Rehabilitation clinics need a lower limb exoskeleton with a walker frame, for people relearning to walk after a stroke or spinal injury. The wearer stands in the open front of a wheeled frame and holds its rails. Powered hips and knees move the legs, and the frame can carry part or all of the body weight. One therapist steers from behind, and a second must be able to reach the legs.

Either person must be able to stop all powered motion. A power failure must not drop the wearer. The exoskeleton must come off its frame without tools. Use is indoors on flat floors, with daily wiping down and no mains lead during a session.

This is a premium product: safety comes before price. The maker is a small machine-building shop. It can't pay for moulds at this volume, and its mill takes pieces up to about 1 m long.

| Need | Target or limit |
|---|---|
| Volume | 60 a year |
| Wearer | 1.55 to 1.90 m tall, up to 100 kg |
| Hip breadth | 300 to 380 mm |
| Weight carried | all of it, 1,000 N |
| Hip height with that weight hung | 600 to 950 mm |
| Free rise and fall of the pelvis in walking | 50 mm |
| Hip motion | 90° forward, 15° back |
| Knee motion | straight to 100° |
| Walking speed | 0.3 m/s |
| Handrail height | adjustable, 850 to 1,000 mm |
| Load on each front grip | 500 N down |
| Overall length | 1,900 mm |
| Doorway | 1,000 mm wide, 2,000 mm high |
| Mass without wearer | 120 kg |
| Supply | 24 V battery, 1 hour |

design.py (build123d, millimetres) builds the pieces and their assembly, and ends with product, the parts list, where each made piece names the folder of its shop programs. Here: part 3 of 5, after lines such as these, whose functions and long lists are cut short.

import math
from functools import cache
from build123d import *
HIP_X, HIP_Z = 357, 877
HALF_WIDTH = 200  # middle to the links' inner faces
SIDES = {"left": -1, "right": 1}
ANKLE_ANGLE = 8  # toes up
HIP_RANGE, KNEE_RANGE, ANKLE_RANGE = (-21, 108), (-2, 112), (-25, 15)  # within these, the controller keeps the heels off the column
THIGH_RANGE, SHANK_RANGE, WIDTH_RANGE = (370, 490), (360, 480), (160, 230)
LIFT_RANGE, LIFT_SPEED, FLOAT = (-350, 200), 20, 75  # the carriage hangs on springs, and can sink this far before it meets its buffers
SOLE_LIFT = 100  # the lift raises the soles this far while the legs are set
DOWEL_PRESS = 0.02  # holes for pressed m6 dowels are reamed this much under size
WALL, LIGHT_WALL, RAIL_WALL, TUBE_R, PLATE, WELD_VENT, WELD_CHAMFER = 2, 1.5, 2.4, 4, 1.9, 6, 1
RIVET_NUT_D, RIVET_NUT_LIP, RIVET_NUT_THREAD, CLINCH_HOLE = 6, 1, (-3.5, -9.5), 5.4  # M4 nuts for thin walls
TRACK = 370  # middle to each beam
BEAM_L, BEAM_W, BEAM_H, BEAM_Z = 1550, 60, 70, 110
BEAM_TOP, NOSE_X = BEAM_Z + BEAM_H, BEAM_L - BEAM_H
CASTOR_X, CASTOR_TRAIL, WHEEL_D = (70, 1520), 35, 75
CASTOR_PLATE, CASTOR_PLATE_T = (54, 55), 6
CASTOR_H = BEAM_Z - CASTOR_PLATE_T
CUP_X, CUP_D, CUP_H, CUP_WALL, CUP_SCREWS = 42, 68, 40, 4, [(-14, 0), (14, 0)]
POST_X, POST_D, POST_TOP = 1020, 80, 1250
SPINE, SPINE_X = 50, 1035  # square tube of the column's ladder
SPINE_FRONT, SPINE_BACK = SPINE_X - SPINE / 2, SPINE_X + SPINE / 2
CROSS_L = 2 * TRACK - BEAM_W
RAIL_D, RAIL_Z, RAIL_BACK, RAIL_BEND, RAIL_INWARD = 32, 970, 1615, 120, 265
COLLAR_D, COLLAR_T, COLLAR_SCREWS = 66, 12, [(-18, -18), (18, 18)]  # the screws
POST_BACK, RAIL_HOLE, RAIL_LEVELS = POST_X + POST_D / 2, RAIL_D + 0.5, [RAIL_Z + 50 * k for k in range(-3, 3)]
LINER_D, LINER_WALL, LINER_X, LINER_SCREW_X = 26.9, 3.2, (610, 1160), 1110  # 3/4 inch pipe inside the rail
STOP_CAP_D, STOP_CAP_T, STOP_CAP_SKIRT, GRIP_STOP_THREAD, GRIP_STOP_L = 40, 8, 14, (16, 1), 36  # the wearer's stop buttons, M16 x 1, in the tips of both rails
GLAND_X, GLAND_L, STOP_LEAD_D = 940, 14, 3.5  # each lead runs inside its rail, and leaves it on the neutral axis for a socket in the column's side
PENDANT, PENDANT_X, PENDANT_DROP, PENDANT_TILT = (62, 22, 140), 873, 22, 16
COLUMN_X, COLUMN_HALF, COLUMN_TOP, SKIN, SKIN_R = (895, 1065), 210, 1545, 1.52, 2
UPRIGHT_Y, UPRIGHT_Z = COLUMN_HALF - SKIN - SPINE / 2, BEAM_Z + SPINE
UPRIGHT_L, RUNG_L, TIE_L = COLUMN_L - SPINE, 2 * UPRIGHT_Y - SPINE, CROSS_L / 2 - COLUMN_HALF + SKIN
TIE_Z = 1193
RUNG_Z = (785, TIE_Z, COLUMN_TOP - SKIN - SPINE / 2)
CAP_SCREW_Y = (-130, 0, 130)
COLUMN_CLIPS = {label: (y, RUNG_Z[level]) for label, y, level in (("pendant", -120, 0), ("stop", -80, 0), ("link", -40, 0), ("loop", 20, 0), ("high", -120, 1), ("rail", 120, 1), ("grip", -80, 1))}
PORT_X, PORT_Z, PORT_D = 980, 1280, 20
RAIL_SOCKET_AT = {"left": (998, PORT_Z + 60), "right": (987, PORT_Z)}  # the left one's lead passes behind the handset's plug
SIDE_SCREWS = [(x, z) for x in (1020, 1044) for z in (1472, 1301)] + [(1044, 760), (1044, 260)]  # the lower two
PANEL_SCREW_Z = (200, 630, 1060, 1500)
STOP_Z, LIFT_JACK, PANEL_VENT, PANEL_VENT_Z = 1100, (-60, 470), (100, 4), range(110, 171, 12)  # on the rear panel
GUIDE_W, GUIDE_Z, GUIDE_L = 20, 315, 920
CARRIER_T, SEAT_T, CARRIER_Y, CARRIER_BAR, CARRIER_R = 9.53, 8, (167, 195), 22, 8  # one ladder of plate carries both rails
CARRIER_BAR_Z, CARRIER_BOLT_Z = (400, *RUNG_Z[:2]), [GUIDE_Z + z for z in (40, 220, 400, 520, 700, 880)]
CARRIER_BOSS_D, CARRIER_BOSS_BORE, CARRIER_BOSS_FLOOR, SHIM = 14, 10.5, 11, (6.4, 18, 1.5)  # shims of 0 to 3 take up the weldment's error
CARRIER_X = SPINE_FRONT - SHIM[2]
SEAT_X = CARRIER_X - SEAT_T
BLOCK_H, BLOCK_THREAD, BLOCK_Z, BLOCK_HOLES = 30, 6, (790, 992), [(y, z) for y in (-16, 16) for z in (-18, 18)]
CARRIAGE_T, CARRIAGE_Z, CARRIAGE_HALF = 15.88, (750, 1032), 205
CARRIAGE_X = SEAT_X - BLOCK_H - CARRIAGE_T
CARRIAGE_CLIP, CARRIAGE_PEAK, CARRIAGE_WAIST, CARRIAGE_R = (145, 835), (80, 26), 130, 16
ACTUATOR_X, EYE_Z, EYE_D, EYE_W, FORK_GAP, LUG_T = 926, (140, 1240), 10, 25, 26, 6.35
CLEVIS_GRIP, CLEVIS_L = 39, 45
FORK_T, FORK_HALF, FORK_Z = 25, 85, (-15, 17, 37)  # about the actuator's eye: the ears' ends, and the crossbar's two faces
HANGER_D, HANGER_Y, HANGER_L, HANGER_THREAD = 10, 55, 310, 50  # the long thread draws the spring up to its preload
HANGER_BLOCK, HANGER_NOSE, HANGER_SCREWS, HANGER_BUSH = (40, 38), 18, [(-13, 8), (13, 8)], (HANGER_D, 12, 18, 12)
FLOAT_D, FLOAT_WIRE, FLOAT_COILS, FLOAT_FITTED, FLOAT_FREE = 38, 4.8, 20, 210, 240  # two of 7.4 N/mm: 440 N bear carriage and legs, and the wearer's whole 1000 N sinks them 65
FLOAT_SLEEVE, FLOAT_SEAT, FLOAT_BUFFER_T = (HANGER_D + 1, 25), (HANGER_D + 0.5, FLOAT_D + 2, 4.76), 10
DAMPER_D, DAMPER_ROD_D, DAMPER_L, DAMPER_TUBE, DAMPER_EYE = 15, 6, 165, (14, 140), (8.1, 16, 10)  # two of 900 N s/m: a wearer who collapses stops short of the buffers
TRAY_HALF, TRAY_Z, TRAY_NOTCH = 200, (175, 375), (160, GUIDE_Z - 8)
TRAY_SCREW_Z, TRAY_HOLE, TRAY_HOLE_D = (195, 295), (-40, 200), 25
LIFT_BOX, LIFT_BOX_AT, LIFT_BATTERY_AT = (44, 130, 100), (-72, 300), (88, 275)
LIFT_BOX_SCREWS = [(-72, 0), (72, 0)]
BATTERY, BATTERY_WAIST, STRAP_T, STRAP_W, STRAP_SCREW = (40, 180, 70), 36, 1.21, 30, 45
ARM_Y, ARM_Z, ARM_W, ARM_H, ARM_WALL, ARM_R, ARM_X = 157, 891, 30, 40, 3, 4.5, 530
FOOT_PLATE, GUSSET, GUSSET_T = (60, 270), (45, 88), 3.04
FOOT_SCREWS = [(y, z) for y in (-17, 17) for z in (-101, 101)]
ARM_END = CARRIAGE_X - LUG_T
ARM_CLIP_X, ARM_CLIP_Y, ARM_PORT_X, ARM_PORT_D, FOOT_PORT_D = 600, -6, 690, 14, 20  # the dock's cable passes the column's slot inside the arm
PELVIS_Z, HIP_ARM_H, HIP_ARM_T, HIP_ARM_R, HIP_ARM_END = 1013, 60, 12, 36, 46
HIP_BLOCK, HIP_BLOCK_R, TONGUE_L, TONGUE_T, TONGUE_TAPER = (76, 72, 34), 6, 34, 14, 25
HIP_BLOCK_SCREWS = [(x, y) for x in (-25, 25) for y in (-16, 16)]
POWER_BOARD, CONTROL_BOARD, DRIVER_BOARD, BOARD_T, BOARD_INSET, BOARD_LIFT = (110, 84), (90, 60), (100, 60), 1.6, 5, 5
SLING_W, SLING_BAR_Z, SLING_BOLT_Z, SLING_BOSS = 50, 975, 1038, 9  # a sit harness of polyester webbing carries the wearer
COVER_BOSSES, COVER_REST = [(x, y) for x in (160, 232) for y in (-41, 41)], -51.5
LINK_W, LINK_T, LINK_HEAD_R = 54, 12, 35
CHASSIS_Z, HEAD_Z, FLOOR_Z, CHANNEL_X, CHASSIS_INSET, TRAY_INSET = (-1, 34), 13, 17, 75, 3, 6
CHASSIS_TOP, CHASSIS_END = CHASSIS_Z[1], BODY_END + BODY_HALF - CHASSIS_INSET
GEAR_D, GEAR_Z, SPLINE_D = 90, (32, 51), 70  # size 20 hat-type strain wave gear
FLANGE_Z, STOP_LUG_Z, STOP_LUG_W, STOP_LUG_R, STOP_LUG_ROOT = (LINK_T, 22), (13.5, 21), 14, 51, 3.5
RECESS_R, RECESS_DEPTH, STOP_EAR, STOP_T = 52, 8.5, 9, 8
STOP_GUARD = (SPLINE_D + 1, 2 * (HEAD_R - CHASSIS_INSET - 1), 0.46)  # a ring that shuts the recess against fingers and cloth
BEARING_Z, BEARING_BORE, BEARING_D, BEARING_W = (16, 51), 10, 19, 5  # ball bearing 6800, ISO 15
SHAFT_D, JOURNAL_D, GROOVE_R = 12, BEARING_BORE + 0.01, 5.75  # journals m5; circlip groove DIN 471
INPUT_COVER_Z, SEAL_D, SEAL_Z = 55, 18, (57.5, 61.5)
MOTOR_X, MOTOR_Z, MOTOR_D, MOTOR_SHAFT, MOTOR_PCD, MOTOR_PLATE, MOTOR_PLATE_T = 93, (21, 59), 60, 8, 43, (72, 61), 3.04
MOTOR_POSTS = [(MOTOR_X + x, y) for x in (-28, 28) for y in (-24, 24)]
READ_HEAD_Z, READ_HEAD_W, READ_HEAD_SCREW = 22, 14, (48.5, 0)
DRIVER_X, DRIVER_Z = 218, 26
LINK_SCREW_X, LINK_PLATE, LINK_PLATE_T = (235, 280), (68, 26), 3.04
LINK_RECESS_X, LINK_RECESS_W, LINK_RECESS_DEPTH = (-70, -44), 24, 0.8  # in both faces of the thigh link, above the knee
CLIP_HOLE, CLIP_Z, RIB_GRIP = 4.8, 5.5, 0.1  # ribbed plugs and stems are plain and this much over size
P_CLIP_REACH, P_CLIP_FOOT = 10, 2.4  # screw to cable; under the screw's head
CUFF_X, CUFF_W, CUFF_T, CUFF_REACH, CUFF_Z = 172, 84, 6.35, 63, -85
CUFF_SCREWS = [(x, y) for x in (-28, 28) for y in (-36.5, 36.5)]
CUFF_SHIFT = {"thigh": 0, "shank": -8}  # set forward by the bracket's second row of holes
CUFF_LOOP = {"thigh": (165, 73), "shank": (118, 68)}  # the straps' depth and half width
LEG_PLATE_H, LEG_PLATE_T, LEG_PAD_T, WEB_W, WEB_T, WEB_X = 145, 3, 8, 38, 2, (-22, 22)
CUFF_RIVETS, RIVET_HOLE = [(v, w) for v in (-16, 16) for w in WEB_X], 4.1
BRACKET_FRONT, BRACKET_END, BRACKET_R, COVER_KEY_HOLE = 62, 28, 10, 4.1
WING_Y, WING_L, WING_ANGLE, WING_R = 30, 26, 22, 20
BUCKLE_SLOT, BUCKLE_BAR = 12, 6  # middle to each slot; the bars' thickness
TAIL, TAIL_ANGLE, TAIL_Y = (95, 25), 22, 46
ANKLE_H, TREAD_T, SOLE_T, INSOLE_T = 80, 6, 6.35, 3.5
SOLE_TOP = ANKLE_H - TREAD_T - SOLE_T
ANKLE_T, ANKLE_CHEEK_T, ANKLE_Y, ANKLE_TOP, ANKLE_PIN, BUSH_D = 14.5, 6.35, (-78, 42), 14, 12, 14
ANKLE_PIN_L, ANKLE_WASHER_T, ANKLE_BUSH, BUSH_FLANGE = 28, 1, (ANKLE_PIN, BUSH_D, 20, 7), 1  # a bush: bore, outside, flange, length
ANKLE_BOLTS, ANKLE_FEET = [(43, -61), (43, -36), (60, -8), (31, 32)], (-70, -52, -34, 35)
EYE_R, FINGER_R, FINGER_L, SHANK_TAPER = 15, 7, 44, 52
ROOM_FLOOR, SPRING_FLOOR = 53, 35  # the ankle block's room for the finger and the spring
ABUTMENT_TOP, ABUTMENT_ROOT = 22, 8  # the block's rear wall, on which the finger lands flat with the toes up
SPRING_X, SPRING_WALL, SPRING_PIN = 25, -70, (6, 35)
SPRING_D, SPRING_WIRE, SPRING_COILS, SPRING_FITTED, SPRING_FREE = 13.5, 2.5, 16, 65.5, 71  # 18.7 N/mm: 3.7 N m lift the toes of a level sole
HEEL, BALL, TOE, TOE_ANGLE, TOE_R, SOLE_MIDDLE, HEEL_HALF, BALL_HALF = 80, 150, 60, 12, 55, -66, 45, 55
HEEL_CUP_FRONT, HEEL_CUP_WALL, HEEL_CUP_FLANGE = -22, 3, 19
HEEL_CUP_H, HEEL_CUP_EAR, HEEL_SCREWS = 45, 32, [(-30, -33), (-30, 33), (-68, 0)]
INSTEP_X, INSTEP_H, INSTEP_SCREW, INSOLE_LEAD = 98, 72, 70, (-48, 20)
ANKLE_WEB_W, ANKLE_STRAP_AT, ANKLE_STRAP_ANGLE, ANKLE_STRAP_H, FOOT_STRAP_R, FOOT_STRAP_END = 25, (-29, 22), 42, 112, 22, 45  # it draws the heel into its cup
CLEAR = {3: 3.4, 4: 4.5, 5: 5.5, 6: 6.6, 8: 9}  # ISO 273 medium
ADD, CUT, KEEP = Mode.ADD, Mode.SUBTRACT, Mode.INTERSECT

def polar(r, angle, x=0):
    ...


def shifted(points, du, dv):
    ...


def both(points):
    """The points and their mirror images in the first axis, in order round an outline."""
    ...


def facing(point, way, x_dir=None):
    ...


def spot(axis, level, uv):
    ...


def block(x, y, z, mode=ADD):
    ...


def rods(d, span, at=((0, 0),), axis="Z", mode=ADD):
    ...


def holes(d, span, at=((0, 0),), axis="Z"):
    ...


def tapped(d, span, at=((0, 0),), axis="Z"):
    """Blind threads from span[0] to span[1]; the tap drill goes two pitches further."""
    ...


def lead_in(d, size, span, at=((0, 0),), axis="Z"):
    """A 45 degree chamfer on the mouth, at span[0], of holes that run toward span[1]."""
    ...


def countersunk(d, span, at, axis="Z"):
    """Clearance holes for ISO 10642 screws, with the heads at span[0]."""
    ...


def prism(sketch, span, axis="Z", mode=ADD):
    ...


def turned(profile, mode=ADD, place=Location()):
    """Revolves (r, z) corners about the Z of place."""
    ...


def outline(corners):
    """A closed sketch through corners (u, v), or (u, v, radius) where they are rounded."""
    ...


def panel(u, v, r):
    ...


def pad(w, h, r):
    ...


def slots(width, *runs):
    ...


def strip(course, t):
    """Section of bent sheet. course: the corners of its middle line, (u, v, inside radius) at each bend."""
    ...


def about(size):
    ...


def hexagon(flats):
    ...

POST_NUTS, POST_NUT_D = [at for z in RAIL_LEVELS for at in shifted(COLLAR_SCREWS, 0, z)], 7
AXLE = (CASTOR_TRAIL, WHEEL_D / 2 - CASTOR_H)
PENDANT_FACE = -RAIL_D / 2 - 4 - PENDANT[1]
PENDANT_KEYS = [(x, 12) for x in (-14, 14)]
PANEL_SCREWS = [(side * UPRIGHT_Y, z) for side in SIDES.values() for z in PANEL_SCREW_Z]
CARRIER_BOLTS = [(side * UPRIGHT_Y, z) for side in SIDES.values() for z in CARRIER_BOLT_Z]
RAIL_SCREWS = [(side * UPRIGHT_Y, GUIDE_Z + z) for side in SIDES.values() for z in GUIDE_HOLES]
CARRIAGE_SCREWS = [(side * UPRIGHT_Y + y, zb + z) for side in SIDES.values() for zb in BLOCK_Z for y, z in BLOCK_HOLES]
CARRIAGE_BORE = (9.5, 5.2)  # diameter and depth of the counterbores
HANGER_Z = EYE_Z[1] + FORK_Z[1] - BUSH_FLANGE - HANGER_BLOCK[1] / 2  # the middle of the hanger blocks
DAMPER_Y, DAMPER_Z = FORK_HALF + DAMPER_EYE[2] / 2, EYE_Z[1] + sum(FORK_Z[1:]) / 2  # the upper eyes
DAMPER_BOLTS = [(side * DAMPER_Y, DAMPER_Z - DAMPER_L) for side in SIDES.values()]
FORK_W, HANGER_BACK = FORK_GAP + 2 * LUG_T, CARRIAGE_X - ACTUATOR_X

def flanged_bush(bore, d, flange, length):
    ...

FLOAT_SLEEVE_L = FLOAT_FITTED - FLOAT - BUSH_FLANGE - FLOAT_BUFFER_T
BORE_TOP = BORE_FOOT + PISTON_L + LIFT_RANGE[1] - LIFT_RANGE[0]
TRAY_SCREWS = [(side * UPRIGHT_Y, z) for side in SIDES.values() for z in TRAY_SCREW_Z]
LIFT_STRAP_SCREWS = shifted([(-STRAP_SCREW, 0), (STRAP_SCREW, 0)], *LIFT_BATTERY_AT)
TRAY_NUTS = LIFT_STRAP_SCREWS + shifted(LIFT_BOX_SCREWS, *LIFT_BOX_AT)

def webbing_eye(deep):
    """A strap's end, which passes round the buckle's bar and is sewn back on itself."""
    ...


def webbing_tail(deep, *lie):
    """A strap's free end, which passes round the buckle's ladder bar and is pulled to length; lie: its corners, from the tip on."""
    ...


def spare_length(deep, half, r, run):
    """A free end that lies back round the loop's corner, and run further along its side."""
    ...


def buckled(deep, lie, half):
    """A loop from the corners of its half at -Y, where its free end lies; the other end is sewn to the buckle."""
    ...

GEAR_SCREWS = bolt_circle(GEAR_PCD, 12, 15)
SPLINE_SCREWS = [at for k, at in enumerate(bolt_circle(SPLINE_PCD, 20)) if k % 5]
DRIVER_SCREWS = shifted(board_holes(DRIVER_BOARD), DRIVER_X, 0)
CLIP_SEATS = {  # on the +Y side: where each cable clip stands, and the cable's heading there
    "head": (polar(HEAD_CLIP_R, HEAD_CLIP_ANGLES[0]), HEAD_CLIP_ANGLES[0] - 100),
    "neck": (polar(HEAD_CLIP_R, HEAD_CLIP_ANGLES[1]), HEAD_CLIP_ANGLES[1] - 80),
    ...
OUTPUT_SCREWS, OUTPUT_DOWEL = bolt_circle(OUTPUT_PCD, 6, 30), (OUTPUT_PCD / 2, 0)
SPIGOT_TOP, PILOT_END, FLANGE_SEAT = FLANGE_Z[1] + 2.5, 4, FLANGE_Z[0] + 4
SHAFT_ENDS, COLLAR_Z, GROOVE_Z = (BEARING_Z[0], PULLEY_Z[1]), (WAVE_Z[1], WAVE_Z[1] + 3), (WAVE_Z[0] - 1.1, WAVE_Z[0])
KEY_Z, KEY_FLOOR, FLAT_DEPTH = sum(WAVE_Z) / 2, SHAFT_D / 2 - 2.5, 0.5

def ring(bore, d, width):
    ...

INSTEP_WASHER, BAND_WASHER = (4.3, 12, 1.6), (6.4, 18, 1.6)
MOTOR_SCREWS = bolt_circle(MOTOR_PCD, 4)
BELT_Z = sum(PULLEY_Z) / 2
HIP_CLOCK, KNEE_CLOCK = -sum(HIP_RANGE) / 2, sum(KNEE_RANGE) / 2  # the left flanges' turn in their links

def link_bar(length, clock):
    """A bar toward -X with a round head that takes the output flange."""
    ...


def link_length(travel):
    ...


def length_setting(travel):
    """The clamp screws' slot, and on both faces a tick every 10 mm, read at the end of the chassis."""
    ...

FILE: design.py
def make_hip_link():
    with BuildPart() as p:
        link_bar(PELVIS_Z - HIP_Z + HIP_BLOCK[0] / 2, HIP_CLOCK)
        holes(CLEAR[6], (0, LINK_T), shifted(HIP_BLOCK_SCREWS, HIP_Z - PELVIS_Z, 0))
        holes(8, (0, LINK_T), [(HIP_Z - SLING_BOLT_Z, 0)])
    return p.part


def make_thigh_link():
    with BuildPart() as p:
        link_bar(link_length(THIGH_RANGE), KNEE_CLOCK)
        length_setting(THIGH_RANGE)
        for face in ((0, LINK_RECESS_DEPTH), (LINK_T - LINK_RECESS_DEPTH, LINK_T)):
            prism(panel(LINK_RECESS_X, about(LINK_RECESS_W), 3), face, mode=CUT)
    return p.part


SPRING_STUD_X = (SPRING_X - FINGER_R * math.sin(math.radians(ANKLE_ANGLE))) / math.cos(math.radians(ANKLE_ANGLE))


def make_shank_link():
    """Narrows to the ankle's eye; the finger below it bears on the spring and the stops. Its rear flank leans by the toes-up range."""
    with BuildPart() as p:
        top, tip, lean = -link_length(SHANK_RANGE), FINGER_L + FINGER_R, math.radians(ANKLE_RANGE[1])
        corner = FINGER_R * (1 - math.sin(lean)) / math.cos(lean)
        front = [(top, -LINK_W / 2, 4), (-SHANK_TAPER, -LINK_W / 2, 60), (4, -EYE_R, 12), (15, -FINGER_R, 5), (tip, -FINGER_R, FINGER_R)]
        rear = [(tip, corner, FINGER_R), (tip - (LINK_W / 2 - corner) / math.tan(lean), LINK_W / 2, 60), (top, LINK_W / 2, 4)]
        with BuildSketch():
            add(outline(front + rear))
        extrude(amount=LINK_T)
        holes(ANKLE_PIN - DOWEL_PRESS, (0, LINK_T))
        lead_in(ANKLE_PIN - DOWEL_PRESS, 0.3, (0, LINK_T))
        lead_in(ANKLE_PIN - DOWEL_PRESS, 0.3, (LINK_T, 0))
        holes(4, about(2 * FINGER_R), [(SPRING_STUD_X, LINK_T / 2)], "Y")
        length_setting(SHANK_RANGE)
    return p.part


def make_link_plate():
    with BuildPart() as p:
        prism(pad(*LINK_PLATE, 8), (-LINK_PLATE_T, 0))
        holes(CLEAR[6], (-LINK_PLATE_T, 0), [(x, 0) for x in about(LINK_SCREW_X[1] - LINK_SCREW_X[0])])
    return p.part


# Cuffs: X is rearward, Y outward and Z along the leg; the origin is on the bracket's front face behind the leg
CUFF_FACE = CHASSIS_Z[0] - CUFF_Z
BRACKET_COURSE = [(-CUFF_REACH - BRACKET_FRONT, CUFF_FACE - CUFF_T / 2), (CUFF_T / 2, CUFF_FACE - CUFF_T / 2, BRACKET_R), (CUFF_T / 2, -BRACKET_END)]


def dished(depth, t, radius):
    """A layer of the leg plate whose back lies depth ahead of the bracket: flat in the middle, with both wings bent forward."""
    x = -depth - t / 2
    y = WING_Y + x * math.tan(math.radians(WING_ANGLE / 2))
    dy, dx = polar(WING_L, WING_ANGLE)
    return both([(x - dx, -y - dy), (x, -y, radius)])


LEG_PLATE_COURSE = dished(WEB_T, LEG_PLATE_T, WING_R + LEG_PAD_T)
LEG_PAD_COURSE = dished(WEB_T + LEG_PLATE_T, LEG_PAD_T, WING_R)


def make_cuff_bracket():
    with BuildPart() as p:
        through, tip = (CUFF_FACE - CUFF_T, CUFF_FACE), BRACKET_COURSE[0][0]
        prism(strip(BRACKET_COURSE, CUFF_T), about(CUFF_W))
        prism(outline(both([(CUFF_T, CUFF_W / 2), (tip + 16, CUFF_W / 2, 5), (tip, 20, 5)])), about(4 * CUFF_FACE), "Y", KEEP)
        holes(RIVET_HOLE, (0, CUFF_T), CUFF_RIVETS, "X")
        covered = both([(y, x - CUFF_X) for x, y in COVER_BOSSES if abs(x - CUFF_X) < CUFF_W / 2])  # a key reaches the cover's screws, on either leg
        for shift in CUFF_SHIFT.values():
            holes(CLEAR[5], through, shifted([(y, x) for x, y in CUFF_SCREWS], -CUFF_REACH - shift, 0), "Y")
            holes(COVER_KEY_HOLE, through, shifted(covered, -CUFF_REACH - shift, 0), "Y")
    return p.part


def leg_layer(course, t, high, hole):
    with BuildPart() as p:
        prism(strip(course, t), about(high))
        fillet([e for e in p.edges() if abs(e.length - t) < 1e-3 and abs(e.center().Y) > WING_Y + 10], 14)
        holes(hole, (-20, 0), CUFF_RIVETS, "X")
    return p.part


def make_leg_plate():
    return leg_layer(LEG_PLATE_COURSE, LEG_PLATE_T, LEG_PLATE_H, RIVET_HOLE)


def make_leg_pad():
    return leg_layer(LEG_PAD_COURSE, LEG_PAD_T, LEG_PLATE_H - 4, 8)


def strap_course(link):
    deep, half = CUFF_LOOP[link]
    _, y, _ = dished(0, WEB_T, 0)[2]
    wing = -WEB_T / 2 - (half - y) * math.tan(math.radians(WING_ANGLE))
    r = half - 24
    lie = spare_length(deep, half, r, 60) if link == "thigh" else [(-deep - BUCKLE_BAR - WEB_T, -TAIL_Y - TAIL[1] / 2)]
    return buckled(deep, lie, [(-deep, -half, r), (wing, -half, 18), (-WEB_T / 2, -y, WING_R + LEG_PAD_T + LEG_PLATE_T)])


def leg_strap(link):
    with BuildPart() as p:
        prism(strip(strap_course(link), WEB_T), about(WEB_W))
        holes(RIVET_HOLE, (-WEB_T, 0), {(v, 0) for v, _ in CUFF_RIVETS}, "X")
    return p.part


def make_thigh_strap():
    return leg_strap("thigh")


def make_shank_strap():
    return leg_strap("shank")


TAIL_COURSE = [(-WEB_T / 2, 4), (-WEB_T / 2, -6, WEB_T), (-TAIL[0], -6)]


def make_strap_tail():
    """The pull tab that hangs from a shank strap's free end; its end is folded over and sewn flat."""
    with BuildPart() as p:
        long, wide = TAIL
        down, out = polar(long, TAIL_ANGLE)
        prism(strip(TAIL_COURSE, WEB_T), about(2 * long))
        prism(outline([(-4, -10), (0, -10), (0, 14), (-4, 14), (-out + 4, down + 4, 3), (-out - wide + 6, down - 5, 3), (-wide + 6, -6, 8)]), about(wide), "Y", KEEP)
    return p.part


# Ankle: the origin is on its axis, in the middle of the link; X is down and Y rearward
TOE_STOP = -FINGER_L * math.sin(math.radians(-ANKLE_RANGE[0])) - FINGER_R
HEEL_STOP = FINGER_L * math.sin(math.radians(ANKLE_RANGE[1])) + FINGER_R

def make_ankle_block():
    """A bolt through the abutment ties it to both cheeks, and so to the ankle's pin."""
    with BuildPart() as p:
        front, rear = ANKLE_Y
        room = [(ABUTMENT_TOP, HEEL_STOP, 2), (ROOM_FLOOR, HEEL_STOP, ABUTMENT_ROOT), (ROOM_FLOOR, TOE_STOP, 4.5), (SPRING_FLOOR, TOE_STOP, 1), (SPRING_FLOOR, SPRING_WALL, 3.3), (ANKLE_TOP, SPRING_WALL)]
        prism(outline([(ANKLE_TOP, front, 6), (SOLE_TOP, front), (SOLE_TOP, rear), (ABUTMENT_TOP, rear, 6), *room]), about(ANKLE_T))
        holes(CLEAR[5], about(ANKLE_T), ANKLE_BOLTS)
        holes(SPRING_PIN[0] - DOWEL_PRESS, (front, SPRING_WALL), [(SPRING_X, 0)], "Y")
        tapped(6, (SOLE_TOP, SOLE_TOP - 15.5), [(y, 0) for y in ANKLE_FEET], "X")
    return p.part


def make_ankle_cheek():
    with BuildPart() as p:
        front, rear = ANKLE_Y
        prism(outline([(ANKLE_TOP, front, 6), (SOLE_TOP - 0.5, front, 2), (SOLE_TOP - 0.5, rear, 2), (ANKLE_TOP - 4, rear, 10), (-21, 0, 17), (ANKLE_TOP, -40, 20)]), about(ANKLE_CHEEK_T))
        holes(BUSH_D, about(ANKLE_CHEEK_T))
        holes(CLEAR[5], about(ANKLE_CHEEK_T), ANKLE_BOLTS)
    return p.part


def make_ankle_bush():
    return flanged_bush(*ANKLE_BUSH)


def make_ankle_pin():
    """Pressed into the shank link; it turns in a bush in each cheek."""
    return make_dowel(ANKLE_PIN + 0.01, ANKLE_PIN_L)  # m6


def make_ankle_spring():
    return ring(SPRING_D - 2 * SPRING_WIRE, SPRING_D, SPRING_FITTED)


# Sole: X is forward, Y up and Z across; the origin is on the footplate's upper face, beside the ankle
def sole_course(depth, t):
    """A layer whose upper face lies depth under the footplate's; the toe is bent up."""
    tangent = (TOE_R + depth + t / 2) * math.tan(math.radians(TOE_ANGLE / 2))
    dx, dy = polar(tangent + TOE, TOE_ANGLE)
    return [(-HEEL, -depth - t / 2), (BALL + tangent, -depth - t / 2, TOE_R + depth), (BALL + tangent + dx, dy - depth - t / 2)]


def sole(depth, t):
    layer = (-depth - t, -depth)
    prism(strip(sole_course(depth, t), t), about(2 * BALL_HALF))
    fillet([e for e in edges() if abs(e.length - t) < 1e-3 and e.center().X > BALL + TOE / 2], BALL_HALF - 5)
    block((-HEEL, BALL), layer, about(2 * BALL_HALF), CUT)
    prism(outline(both([(BALL, BALL_HALF), (76, BALL_HALF, 60), (0, HEEL_HALF, 60), (-HEEL, HEEL_HALF, HEEL_HALF)])), layer, "Y")


INSTEP_SCREWS = [(INSTEP_X, -INSTEP_SCREW), (INSTEP_X, INSTEP_SCREW)]


def footplate(side):
    """side: the sign of Z toward the ankle block."""
    with BuildPart() as p:
        through, ankle = (-SOLE_T, 0), -side * SOLE_MIDDLE
        sole(0, SOLE_T)
        prism(panel((INSOLE_LEAD[0] - 8, INSTEP_X), (0, side * (INSTEP_SCREW + 10)), 6), through, "Y")
        prism(Pos(INSTEP_X, 0) * pad(WEB_W, 2 * INSTEP_SCREW + 20, 6), through, "Y")
        holes(4, through, HEEL_SCREWS + INSTEP_SCREWS, "Y")
        holes(CLIP_HOLE, through, [(INSOLE_LEAD[0], ankle)], "Y")
        countersunk(6, through, [(-y, ankle) for y in ANKLE_FEET], "Y")
    return p.part


def make_left_footplate():
    return footplate(-1)


def make_right_footplate():
    return footplate(1)


def make_tread():
    with BuildPart() as p:
        sole(SOLE_T, TREAD_T)
    return p.part


def make_insole():
    with BuildPart() as p:
        prism(outline(both([(BALL, 46, 10), (70, 46, 60), (0, 36, 20), (-22, 24, 8), (-58, 24, 23)])), (0, INSOLE_T), "Y")
    return p.part


def make_heel_cup():
    with BuildPart() as p:
        for inset, low, mode in ((0, 0, ADD), (HEEL_CUP_WALL, INSOLE_T, CUT), (HEEL_CUP_FLANGE, 0, CUT)):
            half = HEEL_HALF - inset
            prism(outline(both([(HEEL_CUP_FRONT, half), (inset - HEEL, half, half)])), (low, HEEL_CUP_H), "Y", mode)
        prism(outline([(HEEL_CUP_FRONT, 0), (HEEL_CUP_FRONT, HEEL_CUP_EAR, 6), (-62, HEEL_CUP_H, 20), (-HEEL - 1, HEEL_CUP_H), (-HEEL - 1, 0)]), about(3 * HEEL_HALF), mode=KEEP)
        countersunk(4, (INSOLE_T, 0), HEEL_SCREWS, "Y")
        holes(RIVET_HOLE, about(3 * HEEL_HALF), [ANKLE_STRAP_AT])
        prism(slots(6, ((INSOLE_LEAD[0], -1), (INSOLE_LEAD[0], 4))), about(3 * HEEL_HALF), mode=CUT)  # the insole's lead
    return p.part


def foot_strap_courses(high, foot, shoulder):
    """The two halves of a strap over the foot: the one that is pulled to length, and the one that is sewn to the buckle."""
    leg, out = [(-high, -shoulder, FOOT_STRAP_R), *foot], -high - BUCKLE_BAR - WEB_T
    lie = (out + FOOT_STRAP_END, foot[0][1] - WEB_T - 1), (out, -shoulder - WEB_T - 1, FOOT_STRAP_R + WEB_T + 1)
    return {"strap": webbing_tail(high, *lie) + leg, "tab": webbing_eye(high) + leg}


INSTEP_COURSES = foot_strap_courses(INSTEP_H, [(-WEB_T / 2, -BALL_HALF - 3, 3), (-WEB_T / 2, -INSTEP_SCREW - 9)], BALL_HALF - 8)
ANKLE_COURSES = foot_strap_courses(ANKLE_STRAP_H, [(9, -HEEL_HALF - WEB_T / 2)], HEEL_HALF + WEB_T / 2)


def instep_webbing(half):
    with BuildPart() as p:
        prism(strip(INSTEP_COURSES[half], WEB_T), about(WEB_W))
        holes(CLEAR[4], (-WEB_T, 0), [(-INSTEP_SCREW, 0)], "X")
    return p.part


def make_instep_strap():
    return instep_webbing("strap")


def make_instep_tab():
    return instep_webbing("tab")


def ankle_webbing(half):
    with BuildPart() as p:
        prism(strip(ANKLE_COURSES[half], WEB_T), about(ANKLE_WEB_W))
        holes(RIVET_HOLE, (-2 * HEEL_HALF, 0), axis="Y")
    return p.part


def make_ankle_strap():
    return ankle_webbing("strap")


def make_ankle_tab():
    return ankle_webbing("tab")


# Standard parts
CAP_HEAD = {3: (5.5, 2.5), 4: (7, 3), 5: (8.5, 4), 6: (10, 5), 8: (13, 6)}  # diameter, key
BUTTON_HEAD = {3: (5.7, 2), 4: (7.6, 2.5), 5: (9.5, 3), 6: (10.5, 4), 8: (14, 5)}


def shank(d, length):
    tip = min(0.12 * d, 0.6)
    return [(d / 2, tip - length), (d / 2 - tip, -length), (0, -length)]


def make_cap_screw(d, length):
    with BuildPart() as p:
        head, key = CAP_HEAD[d]
        turned([(0, d), (0.45 * head, d), (head / 2, 0.9 * d), (head / 2, 0), (d / 2, 0), *shank(d, length)])
        prism(hexagon(key), (0.45 * d, d), mode=CUT)
    return p.part


def make_button_screw(d, length):
    with BuildPart() as p:
        (head, key), high = BUTTON_HEAD[d], 0.55 * d
        turned([(0, high), (0.25 * head, high), (0.45 * head, 0.4 * high), (head / 2, 0.15 * high), (head / 2, 0), (d / 2, 0), *shank(d, length)])
        prism(hexagon(key), (0.3 * high, high), mode=CUT)
    return p.part


def make_countersunk_screw(d, length):
    with BuildPart() as p:
        turned([(0, 0), (1.12 * d, 0), (d / 2, -0.62 * d), *shank(d, length)])
        prism(hexagon(BUTTON_HEAD[d][1]), (-0.4 * d, 0), mode=CUT)
    return p.part


def make_set_screw(d, length):
    with BuildPart() as p:
        turned([(0, 0), (d / 2, 0), *shank(d, length)])
        prism(hexagon(d / 2), (-d / 2, 0), mode=CUT)
    return p.part


def make_nut(d, flats, high, collar=0):
    with BuildPart() as p:
        prism(hexagon(flats), (0, high))
        if collar:
            turned([(0, high), (0.47 * flats, high), (0.4 * flats, high + collar), (0, high + collar)])
        holes(d, (0, high + collar))
    return p.part


def make_dowel(d, length):
    with BuildPart() as p:
        rods(d, (0, length))
        chamfer(p.edges().filter_by(GeomType.CIRCLE), d / 10)
    return p.part


def make_insert(d, length):
    with BuildPart() as p:
        rods(d + 1, (-length, 0))
        holes(d, (-length, 0))
    return p.part


def rivet_nut(wall, d=4, hole=RIVET_NUT_D):
    """As set, with its bulge behind the wall."""
    with BuildPart() as p:
        r, mouth, (start, end) = hole / 2, d / 2 + 0.3, RIVET_NUT_THREAD
        turned([(mouth, 0), (r + RIVET_NUT_LIP, 0), (r, -RIVET_NUT_LIP), (r, -wall), (r + 1, -wall), (r + 1, -wall - 1.2), (r, -wall - 1.2), (r, end), (d / 2, end), (d / 2, start), (mouth, start)])
    return p.part


def make_post_nut():
    return rivet_nut(WALL, 5, POST_NUT_D)


def make_rivet_nut():
    return rivet_nut(LIGHT_WALL)


def make_long_rivet_nut():
    return rivet_nut(WALL)


def make_clinch_nut():
    with BuildPart() as p:
        rods(7.9, (0, 2))
        rods(CLINCH_HOLE, (-0.9, 0))
        holes(4, (-0.9, 2))
    return p.part


RIVET_GRIP, HEEL_RIVET_GRIP = CUFF_T + WEB_T + LEG_PLATE_T, HEEL_CUP_WALL + WEB_T + INSTEP_WASHER[2]


def rivet(grip):
    with BuildPart() as p:
        head = [(0, 2.4), (2.4, 1.8), (3.5, 0), (2, 0)]
        turned(head + [(r, -grip - z) for r, z in head[::-1]])
    return p.part


def make_rivet():
    return rivet(RIVET_GRIP)


def make_heel_rivet():
    return rivet(HEEL_RIVET_GRIP)


# Places and order of assembly. Castor stems, hanger rods, set screws and the screws of the legs, but for the covers' and the length settings', are set in medium thread locker.
PLACES, BODIES, JOINS, CLIPS = {}, {"frame": []}, [], {}
JOINTS, STOPS, COUPLES, DRIVES, SPRINGS, BENDS, WHEELS, HARNESSES = [], [], [], [], [], [], [], []
X, Y, Z, HERE = Vector(1, 0, 0), Vector(0, 1, 0), Vector(0, 0, 1), Location()
OVER = Rot(180, 0, 0)


class Bench:
    """A list of assembly steps, with the frame and the moving body to which the next copies belong."""

    def __init__(self, frame=HERE, body="frame", steps=None):
        self.frame, self.body, self.steps = frame, body, [] if steps is None else steps

    def on(self, body=None, place=HERE):
        return Bench(self.frame * place, body or self.body, self.steps)

    def aside(self):
        return Bench(self.frame, self.body)

    def point(self, *p):
        return [round(v, 3) for v in (self.frame * Pos(*p)).position]

    def way(self, v):
        return [round(c, 6) for c in (self.frame * Pos(Vector(v).normalized())).position - self.frame.position]

    def copy(self, piece, place=HERE):
        PLACES.setdefault(piece, []).append(self.frame * place)
        name = f"{piece}-{len(PLACES[piece])}"
        BODIES.setdefault(self.body, []).append(name)
        return name

    def step(self, names, way=None, travel=80, **more):
        self.steps.append({"put": names, **({"from": self.way(way), "travel": travel} if way is not None else {}), **more})

    def put(self, piece, place=HERE, way=None, travel=80, join=None, to=(), **more):
        name = self.copy(piece, place)
        self.step([name], way, travel, **more)
        JOINS.extend([name, other, join] for other in ([to] if isinstance(to, str) else to))
        return name

    def screws(self, piece, way, level, at, travel=40, join=None, to=None):
        """Copies whose heads bear at that level and look along way."""
        axis = "X" if way.X else "Y" if way.Y else "Z"
        names = [self.copy(piece, facing(spot(axis, level, p), way)) for p in at]
        self.step(names, way, travel)
        JOINS.extend([name, to, join] for name in names if join)
        return names

    def group(self, name, other, way=None, travel=80, **more):
        self.steps.append({"group": name, "steps": other.steps})
        self.step(["@" + name], way, travel, **more)

    def clip(self, label, piece, to, seat, way, along):
        name = self.put(piece, facing(seat, way, along), way, 8, "press", to)  # its stem is barbed
        CLIPS[label] = {"by": name, "at": self.point(Vector(seat) + way * CLIP_Z), "along": self.way(along)}

    def screwed_clip(self, label, piece, seat, way, along):
        """Where a moving loop pulls."""
        foot = self.on(place=facing(seat, way, along))
        CLIPS[label] = {"by": foot.put(piece, HERE, Z, 8), "at": foot.point(0, -P_CLIP_REACH, CLIP_Z), "along": foot.way(X)}
        foot.screws("Button screw M4x10", Z, P_CLIP_FOOT, [(0, 0)], 12)

    def end(self, on, by, at, out, row=None, **more):
        """Where a harness ends on a bought unit."""
        return {"on": on, "by": by, "at": self.point(*at), "out": self.way(out), **({"row": self.way(row)} if row is not None else {}), **more}

    def joint(self, name, kind, on, axis, at=(0, 0, 0), **more):
        JOINTS.append({"name": name, "type": kind, "on": on, "moves": self.body, "at": self.point(*at), "axis": self.way(axis), **more})

    def setting(self, name, on, axis, travel, drawn, holds_by, stops, **more):
        """A slide that is set by hand and clamped."""
        self.joint(name, "slide", on, axis, range=from_pose(travel, drawn), holds_by=holds_by, **more)
        STOPS.extend({"joint": name, "at": end - drawn, "between": pair} for end, pair in zip(travel, stops))


def from_pose(travel, drawn):
    return [end - drawn for end in travel]


CAP_SCREWS = [(SPINE_X, y) for y in CAP_SCREW_Y]


def weld_frame(shop):
    cross = shop.put("Crossmember", Pos(SPINE_X, 0, BEAM_Z + SPINE / 2))
    rungs, tubes = [shop.copy("Rung", Pos(SPINE_X, 0, z)) for z in RUNG_Z], []
    for name, side in SIDES.items():
        shop.put("Actuator lug", Pos(ACTUATOR_X, side * (FORK_GAP + LUG_T) / 2, EYE_Z[0]), -X, 40, "weld", cross)
        upright = shop.put("Upright", Pos(SPINE_X, side * UPRIGHT_Y, UPRIGHT_Z), Y * side, 200, "weld", [cross, *rungs])
        if side < 0:
            shop.step(rungs, Y)
        shop.screws("Carrier boss", X, SPINE_FRONT, [(side * UPRIGHT_Y, z) for z in CARRIER_BOLT_Z], 60, "weld", upright)
        tie = shop.put("Post tie", Pos(SPINE_X, side * (CROSS_L - TIE_L) / 2, TIE_Z), Y * side, 40, "weld", upright)
        jig = shop.aside().on(place=Pos(0, side * TRACK, BEAM_Z))
        beam = jig.put("Beam", Pos(0, 0, BEAM_H / 2), join="weld", to=cross)
        jig.put("Beam plate", Pos(0, 0, BEAM_H / 2), -X, 20, "weld", beam)
        nose = jig.put("Beam nose", facing((NOSE_X, 0, 0), X, Z), X, 20, "weld", beam)
        jig.put("Nose skin", facing((NOSE_X, 0, 0), -Y, X), X + Z, 60, "weld", [beam, nose])
        for end, x, floor in zip(("front", "rear"), CASTOR_X, (beam, nose)):
            mount = jig.aside()
            plate = mount.put("Castor plate", Pos(x, 0, -CASTOR_PLATE_T / 2), join="weld", to=floor)
            mount.put("Castor boss", Pos(x, 0, 0), Z, 20, "weld", plate)
            jig.group(f"{name} {end} castor mount", mount, -Z, 20)
        post = jig.put("Post", Pos(POST_X, 0, BEAM_H), Z, 20, "weld", [beam, tie])
        shop.group(f"{name} side", jig, Y * side)
        tubes.append((side, beam, upright, post))
    for side, beam, upright, post in tubes:  # the nuts are set once the frame is coated
        shop.screws("Post nut", X, POST_BACK, shifted(POST_NUTS, side * TRACK, 0), 12, "stake", post)
        shop.screws("Rivet nut", Z, BEAM_TOP, shifted(CUP_SCREWS, CUP_X, side * TRACK), 12, "stake", beam)
        shop.screws("Rivet nut", Y * side, side * (COLUMN_HALF - SKIN), SIDE_SCREWS, 12, "stake", upright)
        for way, face, levels in ((-X, SPINE_FRONT, TRAY_SCREW_Z), (X, SPINE_BACK, PANEL_SCREW_Z)):
            shop.screws("Rivet nut", way, face, [(side * UPRIGHT_Y, z) for z in levels], 12, "stake", upright)
    shop.screws("Rivet nut", Z, COLUMN_TOP - SKIN, CAP_SCREWS, 12, "stake", rungs[-1])
    shop.screws("Long rivet nut", -Z, BEAM_Z, CAP_SCREWS, 12, "stake", cross)


def fit_side(shop, name, side, post):
    for end, x in zip(("front", "rear"), CASTOR_X):
        label, axle = f"{name} {end}", (AXLE[0], 0, AXLE[1])
        stem = shop.on(place=Pos(x, side * TRACK, CASTOR_H))
        fork, wheel = stem.on(label + " fork"), stem.on(label + " wheel", facing(axle, Y))
        unit = [stem.copy("Castor stem"), fork.copy("Castor fork"), wheel.copy("Castor wheel"), wheel.copy("Castor tyre")]
        stem.step(unit, -Z, 20)
        fork.joint(label + " swivel", "hinge", "frame", Z)
        wheel.joint(label + " wheel", "hinge", fork.body, Z)
        WHEELS.append([label + " wheel", unit[-1]])
    shop.put("Front cup", Pos(CUP_X, side * TRACK, BEAM_TOP), Z)
    shop.screws("Button screw M4x12", Z, BEAM_TOP + CUP_WALL, shifted(CUP_SCREWS, CUP_X, side * TRACK))
    rail, inward = shop.on(place=Pos(0, side * TRACK, RAIL_Z)), OVER if side > 0 else HERE
    front, rear = rail.aside(), rail.aside()
    bar = front.put("Handrail", inward)
    front.put("Rail liner", inward, X, POST_BACK - LINER_X[0] + 10, "glue", bar)
    front.put("Open grip", facing((0, 0, 0), X), -X, 270, "press", bar)
    rail.group(name + " handrail", front, -X, 200)
    outlet, = rail.screws("Cable gland", Y * -side, -side * RAIL_D / 2, [(GLAND_X, 0)])
    CLIPS[name + " gland"] = {"by": outlet, "at": rail.point(GLAND_X, -side * (RAIL_D + GLAND_L) / 2, 0), "along": rail.way(Y * -side)}
    tip = rail.aside()
    tip.put("Stop cap", facing((0, 0, 0), X, -Z))
    tip.put("Grip stop", facing((-STOP_CAP_T, 0, 0), -X), -X, 50)
    rail.group(name + " grip stop", tip, -X, 50)
    rail.screws("Set screw M4x4", -Z, -RAIL_D / 2 - 4, [(STOP_CAP_SKIRT / 2, 0)])
    handle = rear.put("Push handle", inward)
    rear.put("Rail collar", facing((POST_BACK, 0, 0), X, Y), -X, 20, "weld", handle)
    rear.put("Rear grip", inward, join="press", to=handle, along=handle)
    rail.group(name + " push handle", rear, X, 120)
    for y, z in COLLAR_SCREWS:
        rail.put("Cap screw M5x16", facing((POST_BACK + COLLAR_T / 2, y, z), X), path=[[40, 0, 0], [0, 0, math.copysign(40, z)]])
    rail.screws("Button screw M6x8", Y * -side, -side * RAIL_D / 2, [(LINER_SCREW_X, 0)])
    shop.put("Post plug", Pos(POST_X, side * TRACK, POST_TOP), Z, 20, "press", post)  # held by its ribs


def hang_carriage(yoke, lift, fork):
    """The float: the carriage stands on two springs that hang from the fork, so that the pelvis rises and sinks with each step."""
    under = HANGER_Z - HANGER_BLOCK[1] / 2
    seat = under - FLOAT_FITTED
    for name, side in SIDES.items():
        hanger, rider = (bench.on(place=Pos(ACTUATOR_X, side * HANGER_Y, 0)) for bench in (yoke, lift))
        bushed = rider.aside().on(place=Pos(0, 0, HANGER_Z))
        guide = bushed.put("Hanger block")
        bushes = [bushed.put("Hanger bush", facing(way * HANGER_BLOCK[1] / 2, way), way, 15, "press", guide) for way in (-Z, Z)]
        rider.group(name + " hanger block", bushed, -X)
        rider.screws("Cap screw M6x60", -X, -HANGER_NOSE, shifted(HANGER_SCREWS, 0, HANGER_Z))
        hanger.put("Hanger rod", Pos(0, 0, EYE_Z[1] + FORK_Z[2]), -Z)
        buffer = hanger.put("Float buffer", Pos(0, 0, seat + FLOAT_SLEEVE_L), -Z, HANGER_L)
        hanger.put("Float sleeve", Pos(0, 0, seat), -Z, HANGER_L)
        spring = hanger.put("Float spring", Pos(0, 0, seat), -Z, HANGER_L)
        hanger.put("Float seat", Pos(0, 0, seat - FLOAT_SEAT[2]), -Z)
        hanger.screws("Lock nut M10", -Z, seat - FLOAT_SEAT[2], [(0, 0)], HANGER_THREAD)
        SPRINGS.append({"copy": spring, "from": [yoke.body, hanger.point(0, 0, seat)], "to": [lift.body, hanger.point(0, 0, under)]})
    for side, (y, z) in zip(SIDES.values(), DAMPER_BOLTS):
        eye = DAMPER_EYE[2] / 2
        lift.put("Damper spacer", facing((CARRIAGE_X, y, z), -X), -X, 40)
        lift.step([yoke.copy("Damper body", Pos(ACTUATOR_X, y, DAMPER_Z)), lift.copy("Damper rod", Pos(ACTUATOR_X, y, z))], -X)
        yoke.screws("Cap screw M8x25", Y * side, y + side * eye, [(ACTUATOR_X, DAMPER_Z)])
        lift.screws("Cap screw M8x45", -X, ACTUATOR_X - eye, [(y, z)], 60)
    lift.joint("float", "slide", yoke.body, Z, (ACTUATOR_X, HANGER_Y, HANGER_Z), range=[-FLOAT, 0], after={"lift": SOLE_LIFT})  # lower down, the legs end its travel
    STOPS.extend({"joint": "float", "at": end, "between": [bush, other]} for end, bush, other in zip((-FLOAT, 0), bushes, (buffer, fork)))


def fit_lift(shop):
    lift, yoke = shop.on("carriage"), shop.on("yoke")
    guides = shop.aside()
    carrier = guides.put("Rail carrier", Pos(CARRIER_X, 0, GUIDE_Z))
    for side in SIDES.values():
        guides.put("Guide rail", Pos(SEAT_X, side * UPRIGHT_Y, GUIDE_Z), -X)
    guides.screws("Cap screw M5x16", -X, SEAT_X - 9, RAIL_SCREWS)
    shop.screws("Carrier shim", -X, SPINE_FRONT, CARRIER_BOLTS)  # each is peeled to the gap between its boss and a flat gauge plate, within 0.05
    shop.group("guide unit", guides, -X)
    shop.screws("Cap screw M6x20", X, SPINE_FRONT + CARRIER_BOSS_FLOOR, CARRIER_BOLTS, 70)
    for side in SIDES.values():
        for z in BLOCK_Z:
            lift.put("Guide block", Pos(SEAT_X, side * UPRIGHT_Y, z), Z, GUIDE_Z + GUIDE_L + 45 - z)
    lift.put("Carriage", Pos(CARRIAGE_X, 0, ARM_Z), -X)
    lift.screws("Cap screw M5x16", -X, CARRIAGE_X + CARRIAGE_BORE[1], CARRIAGE_SCREWS)
    unit = [shop.copy("Actuator body", Pos(ACTUATOR_X, 0, EYE_Z[0])), yoke.copy("Actuator rod", Pos(ACTUATOR_X, 0, EYE_Z[1]))]
    shop.step(unit, -X)
    fork = yoke.put("Actuator fork", Pos(ACTUATOR_X, 0, EYE_Z[1]), -X)
    for bench, z in zip((shop, yoke), EYE_Z):
        bench.put("Clevis pin", facing((ACTUATOR_X, -FORK_W / 2, z), -Y), -Y, CLEVIS_L + 3)
        bench.put("E clip", facing((ACTUATOR_X, CLEVIS_GRIP - FORK_W / 2, z), Y, X), -X, 20)
    yoke.joint("lift", "slide", "frame", Z, (ACTUATOR_X, 0, EYE_Z[0] + BORE_TOP), range=LIFT_RANGE)
    STOPS.extend({"joint": "lift", "at": end, "between": unit} for end in LIFT_RANGE)
    DRIVES.append({"joint": "lift", "by": unit, "rated": 3000, "peak": 4000, "speed": LIFT_SPEED, "brake": True})
    hang_carriage(yoke, lift, fork)
    for name, side in SIDES.items():
        jig = lift.aside().on(place=Pos(ARM_END, side * ARM_Y, ARM_Z))
        foot = jig.put("Arm foot")
        arm = jig.put("Lift arm", Pos(ARM_X - ARM_END, 0, 0) * (OVER if side < 0 else HERE), -X, 20, "weld", foot)
        for wall in (-1, 1):
            jig.put("Arm gusset", Pos(0, wall * (ARM_W + GUSSET_T) / 2, 0), Y * wall - X, 30, "weld", [foot, arm])
        lift.group(name + " arm", jig, -X)
        lift.screws("Cap screw M8x20", -X, ARM_END, shifted(FOOT_SCREWS, side * ARM_Y, ARM_Z))
    lift.clip("arm", "Small clip", arm, (ARM_CLIP_X, ARM_Y + ARM_CLIP_Y, ARM_Z + ARM_H / 2), Z, -X)
    lift.screws("Arm grommet", Z, ARM_Z + (ARM_H - ARM_WALL) / 2, [(ARM_PORT_X, ARM_Y)], 10)
    lift.screwed_clip("carriage", "Small P clip", (CARRIAGE_X + CARRIAGE_T, *CARRIAGE_CLIP), X, -Z)
    for label, at in COLUMN_CLIPS.items():
        shop.clip(label, "Small clip", carrier, (CARRIER_X - CARRIER_T, *at), -X, -Z)


LIFT_BATTERY = Pos(SPINE_FRONT, *LIFT_BATTERY_AT) * Rot(90, 0, 0)
PENDANT_PLACE = Pos(PENDANT_X, -TRACK, RAIL_Z) * Rot(0, -PENDANT_TILT, 0)


def build_column(shop):
    sheet = shop.aside()
    tray = sheet.put("Equipment tray", Pos(SPINE_FRONT, 0, TRAY_Z[0]))
    sheet.screws("Clinch nut", -X, SPINE_FRONT - PLATE, TRAY_NUTS, 10, "press", tray)
    sheet.screws("Grommet", X, SPINE_FRONT - PLATE / 2, [TRAY_HOLE], 10)
    shop.group("equipment tray", sheet, -X)
    shop.screws("Button screw M4x10", -X, SPINE_FRONT - PLATE, TRAY_SCREWS)
    fit_lift(shop)
    shop.put("Lift controller", Pos(SPINE_FRONT, *LIFT_BOX_AT), X)
    shop.screws("Button screw M4x8", X, SPINE_FRONT + 3, shifted(LIFT_BOX_SCREWS, *LIFT_BOX_AT))
    shop.put("Battery pad", LIFT_BATTERY, X, 10, "glue", shop.put("Battery", LIFT_BATTERY, X))
    shop.put("Battery strap", Pos(SPINE_FRONT, *LIFT_BATTERY_AT), X)
    shop.screws("Button screw M4x6", X, SPINE_FRONT + STRAP_T, LIFT_STRAP_SCREWS)
    skin = shop.aside()
    shell = skin.put("Column shell", Pos(COLUMN_X[0], 0, BEAM_Z))
    for arm, side in enumerate(SIDES.values(), 1):
        BENDS.append([skin.put("Slot brush", Pos(COLUMN_X[0] + SKIN, side * ARM_Y, ARM_Z), X, 20, "glue", shell), f"Lift arm-{arm}"])
    shop.group("column shell", skin, -X, 560)
    for side in SIDES.values():
        shop.screws("Button screw M4x10", Y * side, side * COLUMN_HALF, SIDE_SCREWS, 12)
    port = facing((PORT_X, -COLUMN_HALF, PORT_Z), -Y, -Z)
    inlet = shop.put("Pendant socket", port, -Y, 30)
    shop.put("Socket nut", port * Pos(0, 0, -SKIN) * OVER, Y, 20)
    shop.put("Pendant plug", port, -Y, 20, "press", inlet)  # plugged in by hand
    for name, side in SIDES.items():
        shop.screws("Rail socket", Y * side, side * COLUMN_HALF, [RAIL_SOCKET_AT[name]], 20)
        shop.screws("Panel nut", Y * -side, side * (COLUMN_HALF - SKIN), [RAIL_SOCKET_AT[name]], 15)
    door, outside = shop.aside(), SPINE_BACK + SKIN
    door.put("Rear panel", Pos(SPINE_BACK, 0, BEAM_Z))
    door.put("Stop button", facing((outside, 0, STOP_Z), X, Y), X, 20)
    door.put("Stop contacts", facing((outside, 0, STOP_Z), X, Y), -X, 20)
    door.put("Charge socket", facing((outside, *LIFT_JACK), X), X, 20)
    door.put("Panel nut", facing((SPINE_BACK, *LIFT_JACK), -X), -X, 20)
    shop.group("rear panel", door, X)
    shop.screws("Button screw M4x10", X, outside, PANEL_SCREWS)
    for level, way in ((COLUMN_TOP - SKIN, Z), (BEAM_Z - SKIN, -Z)):
        shop.put("Column cap", Pos(SPINE_X, 0, level), way, 20)
        shop.screws("Button screw M4x10", way, level + SKIN * (way.Z > 0), CAP_SCREWS, 12)
    hung = shop.on(place=PENDANT_PLACE)
    unit = [shop.copy("Pendant clip", Pos(PENDANT_PLACE.position)), hung.copy("Pendant"), hung.copy("Pendant seal")]
    shop.step(unit + [hung.copy("Pendant key", Pos(x, PENDANT_FACE, z)) for x, z in PENDANT_KEYS], -Y, 40)
    JOINS.append([unit[0], "Handrail-1", "clamp"])

def build_module(leg, label, upper, clock, axis, joint, travel, speed, clips):
    """One drive. leg is the lower link's bench, upper the body above, clock the output flange's turn in the module."""
    module = leg.aside()
    output, shaft, rotor = module.on(upper, Rot(0, 0, clock)), module.on(label + " input"), module.on(label + " rotor", Pos(MOTOR_X, 0, 0))
    chassis = module.put("Chassis")
    module.screws("Link insert", Z, LINK_T, [(x, 0) for x in LINK_SCREW_X])
    for turn, way in ((HERE, -Z), (OVER, Z)):
        module.on(place=Pos(0, 0, HEAD_Z + RECESS_DEPTH - STOP_T / 2) * turn).put(f"{joint.title()} stop", HERE, way, 12, "glue", chassis)
    for use, (size, seat, sign) in clips.items():
        (x, y), heading = CLIP_SEATS[seat]
        module.clip(f"{label} {use}", size + " clip", chassis, (x, sign * y, CHASSIS_TOP), Z, (*polar(1, sign * heading), 0))
    head = module.put("Read head", HERE, Z, 20)
    module.screws("Cap screw M3x12", Z, READ_HEAD_Z + 6, [READ_HEAD_SCREW])
    spline, wave = output.copy("Circular spline"), shaft.copy("Wave generator")
    module.step([spline, wave, output.copy("Output bearing inner"), module.copy("Output bearing outer"), module.copy("Flexspline")], Z, 20)
    output.put("Encoder ring", Pos(0, 0, READ_HEAD_Z + 0.5), -Z, 20, "glue", spline)
    keyed = shaft.aside()
    spindle = keyed.put("Input shaft")
    keyed.put("Shaft key", HERE, X, 10)
    shaft.group(label + " shaft", keyed, Z, 50)
    shaft.put("Circlip", Pos(0, 0, GROOVE_Z[1] - 1), -Z, 15)
    for z, way in zip(BEARING_Z, (-Z, Z)):
        rings = [shaft.copy("Bearing inner", Pos(0, 0, z)), (module if way.Z > 0 else output).copy("Bearing outer", Pos(0, 0, z))]
        module.step(rings, way, 30)
        JOINS.append([rings[0], spindle, "press"])
    module.put("Gear seal", Pos(0, 0, GEAR_Z[1] - 0.6), Z, 30)
    lid = module.put("Input cover", HERE, Z, 40)
    module.screws("Cap screw M3x30", Z, INPUT_COVER_Z, GEAR_SCREWS)
    module.put("Lip seal", Pos(0, 0, SEAL_Z[0]), Z, 25, "press", lid)
    pinned = output.aside()
    flange = pinned.put("Output flange")
    pinned.put("Dowel 5x20", Pos(*OUTPUT_DOWEL, 3), -Z, 20, "press", flange)
    pinned.put("Flange seal", Pos(0, 0, FLANGE_Z[1] + 0.6), Z, 10)
    module.group(label + " flange", pinned, -Z, 30)
    output.screws("Cap screw M3x20", -Z, FLANGE_SEAT, SPLINE_SCREWS)
    module.put("Stop guard", Pos(0, 0, HEAD_Z - STOP_GUARD[2]), -Z, 20, "glue", chassis)
    big = shaft.put("Input pulley", HERE, Z, 20)
    shaft.screws("Set screw M4x8", X, JOURNAL_D / 2 - FLAT_DEPTH + 8, [(0, BELT_Z)], 15)
    module.screws("Motor spacer", Z, CHASSIS_TOP, MOTOR_POSTS)
    motor = module.aside().on(place=Pos(MOTOR_X, 0, 0))
    bell = motor.on(rotor.body)
    unit = [motor.copy("Motor stator"), bell.copy("Motor rotor")]
    motor.step(unit)
    motor.put("Motor plate", Pos(0, 0, MOTOR_Z[1]), Z, 25)
    motor.screws("Button screw M4x8", Z, MOTOR_Z[1] + MOTOR_PLATE_T, MOTOR_SCREWS)
    small = bell.put("Motor pulley", HERE, Z, 20)
    bell.screws("Set screw M4x8", X, MOTOR_SHAFT / 2 - FLAT_DEPTH + 8, [(0, BELT_Z)], 15)
    belt = motor.put("Belt", Pos(-MOTOR_X, 0, BELT_Z), path=[[round(c * far, 4) for c in motor.way(way)] for way, far in ((X, MOTOR_X), (Z, 20))])
    module.group(label + " motor", motor, Z)
    module.screws("Button screw M4x10", Z, MOTOR_Z[1] + MOTOR_PLATE_T, MOTOR_POSTS)
    board = module.put("Driver board", Pos(DRIVER_X, 0, DRIVER_Z), Z)
    module.screws("Cap screw M3x8", Z, DRIVER_Z + BOARD_T, DRIVER_SCREWS)
    module.joint(label, "hinge", upper, axis, (0, 0, 40), range=travel)
    shaft.joint(shaft.body, "hinge", leg.body, axis, (0, 0, BELT_Z))
    rotor.joint(rotor.body, "hinge", leg.body, axis, (0, 0, BELT_Z))
    COUPLES.append({"follows": shaft.body, "drive": label, "ratio": -101, "between": [wave, spline], "unit": True})  # 100:1, flexspline held
    COUPLES.append({"follows": rotor.body, "drive": shaft.body, "between": [small, big], "belt": belt})
    DRIVES.append({"joint": label, "by": unit, "rated": 40, "peak": 82, "speed": speed, "brake": False})  # the reducer's ratings; the motor gives 0.5 N m x 1.2 x 101 x 70%. Without power, sling and lift hold the wearer
    return module, {"chassis": chassis, "head": head, "motor": unit[0], "board": board}


def limb(side, point, angle, level=HALF_WIDTH, outward=None):
    """The frame at a joint (x, z) of a link that hangs angle degrees forward."""
    down, forward = polar(1, angle)
    return facing((point[0], side * level, point[1]), Y * (outward or side), (-forward, 0, -down))


def below(point, angle, length):
    down, forward = polar(length, angle)
    return point[0] - forward, point[1] - down


def fit_cuff(leg, label, link, rear):
    cuff = leg.aside().on(place=facing((CUFF_X, rear * (CUFF_REACH + CUFF_SHIFT[link]), CUFF_Z), X * rear, Y * rear))
    cuff.put("Cuff bracket")
    ends = (-1, 1) if link == "shank" else (-1, -1)  # the side of each strap's free end
    straps = [cuff.put(f"{link.title()} strap", Pos(0, 0, w) * (OVER if end > 0 else HERE), Z * w, 80) for w, end in zip(WEB_X, ends)]
    plate = cuff.put("Leg plate", HERE, Z, 130)
    cuff.screws("Rivet", X, CUFF_T, CUFF_RIVETS, 15, "stake", plate)
    cuff.put("Leg pad", HERE, -X, 20, "glue", plate)
    for strap, w, end in zip(straps, WEB_X, ends):
        front = -CUFF_LOOP[link][0] - WEB_T / 2
        cuff.put("Strap buckle", Pos(front, 0, w), along=strap)  # its halves part, and one sets the strap's length; drawn shut as one
        if link == "shank":
            cuff.put("Strap tail", Pos(front - BUCKLE_BAR - WEB_T, end * TAIL_Y, w) * (HERE if rear > 0 else OVER), -X, 20, "sew", strap)
    leg.group(label + " cuff", cuff, -Z, 10)
    leg.screws("Button screw M5x16", -Z, CHASSIS_Z[0] - CUFF_T, shifted(CUFF_SCREWS, CUFF_X, 0), 18)


def build_foot(shin, name, side, ankle):
    """shin: the shank link's bench, in the link's middle plane."""
    link = shin.put("Shank link", Pos(0, 0, -LINK_T / 2))
    shin.put("Ankle pin", Pos(0, 0, -ANKLE_PIN_L / 2), Z, ANKLE_PIN_L, "press", link)
    shin.screws("Cap screw M4x10", -Y, -FINGER_R, [(SPRING_STUD_X, 0)])
    foot = Bench(ankle, name + " foot")
    body = foot.put("Ankle block")
    sole_bench = foot.on(place=facing((SOLE_TOP, 0, -side * SOLE_MIDDLE), -Z, -Y))
    plate = sole_bench.put(f"{name.title()} footplate", HERE, -Y)
    sole_bench.screws("Countersunk screw M6x20", -Y, -SOLE_T, [(-y, -side * SOLE_MIDDLE) for y in ANKLE_FEET])
    shin.group(name + " footplate", foot, X)
    foot = Bench(ankle, foot.body, shin.steps)
    spring = foot.put("Ankle spring", facing((SPRING_X, SPRING_WALL, 0), Y), Z * -side, 20)
    foot.put("Dowel 6x35", facing((SPRING_X, ANKLE_Y[0], 0), Y), -Y, SPRING_PIN[1] + 5, "press", body)
    for k, way in enumerate((Z, -Z), 1):
        bushed = foot.aside()
        cheek = bushed.put("Ankle cheek", Pos(way * (ANKLE_T + ANKLE_CHEEK_T) / 2))
        bushed.put("Ankle bush", facing(way * ANKLE_T / 2, -way), -way, 10, "press", cheek)
        foot.group(f"{name} ankle cheek {k}", bushed, way, 10)
    out, face = Z * -side, ANKLE_T / 2 + ANKLE_CHEEK_T
    for piece, way in (("Button screw M5x40", -out), ("Lock nut M5", out)):
        foot.screws("Washer", way, way.Z * face, ANKLE_BOLTS)
        foot.screws(piece, way, way.Z * (face + ANKLE_WASHER_T), ANKLE_BOLTS)
    top = Bench(sole_bench.frame, foot.body, shin.steps)
    top.clip(name + " foot", "Small clip", plate, (INSOLE_LEAD[0], 0, -side * SOLE_MIDDLE), Y, Z)
    heel, halves = top.aside(), dict(zip(("strap", "tab")[::-side], (HERE, OVER)))  # the free ends point outward
    cup = heel.put("Heel cup")
    forward, up = polar(1, ANKLE_STRAP_ANGLE)
    slant = facing((*ANKLE_STRAP_AT, 0), (-up, forward, 0), (-forward, -up, 0))
    ankle_straps = []
    for (half, turn), way in zip(halves.items(), (-Z, Z)):
        ankle_straps.append(heel.put("Ankle " + half, slant * turn, way, 20))
        heel.screws("Instep washer", way, way.Z * (HEEL_HALF + WEB_T), [ANKLE_STRAP_AT], 10)
        heel.screws("Heel rivet", way, way.Z * (HEEL_HALF + WEB_T + INSTEP_WASHER[2]), [ANKLE_STRAP_AT], 15, "stake", cup)
    top.group(name + " heel cup", heel, -X, 70)
    top.screws("Countersunk screw M4x8", Y, INSOLE_T, HEEL_SCREWS, 10)
    insole = top.put("Insole", HERE, Y, 10, "glue", plate)
    arch = facing((INSTEP_X, 0, 0), -X, -Y)
    instep_straps = [top.put("Instep " + half, arch * turn, Y, 5) for half, turn in halves.items()]
    top.screws("Instep washer", Y, WEB_T, INSTEP_SCREWS, 10)
    top.screws("Button screw M4x8", Y, WEB_T + INSTEP_WASHER[2], INSTEP_SCREWS, 10)
    for piece, place, high, straps in (("Ankle buckle", slant, ANKLE_STRAP_H, ankle_straps), ("Strap buckle", arch, INSTEP_H, instep_straps)):
        top.put(piece, place * Pos(-high - WEB_T / 2, 0, 0), join="sew", to=straps[side < 0], along=straps[side > 0])
    top.put("Tread", HERE, -Y, 20, "glue", plate)
    travel = from_pose(ANKLE_RANGE, ANKLE_ANGLE)
    foot.joint(name + " ankle", "hinge", shin.body, -Z, range=travel, after={"lift": SOLE_LIFT})  # lower down, the floor ends its travel
    STOPS.extend({"joint": name + " ankle", "at": end, "between": [link, body]} for end in travel)
    SPRINGS.append({"copy": spring, "from": [foot.body, foot.point(SPRING_X, SPRING_WALL, 0)], "to": [shin.body, foot.point(SPRING_X, SPRING_WALL + SPRING_FITTED, 0)]})
    return link, insole, top


LEGS = {}
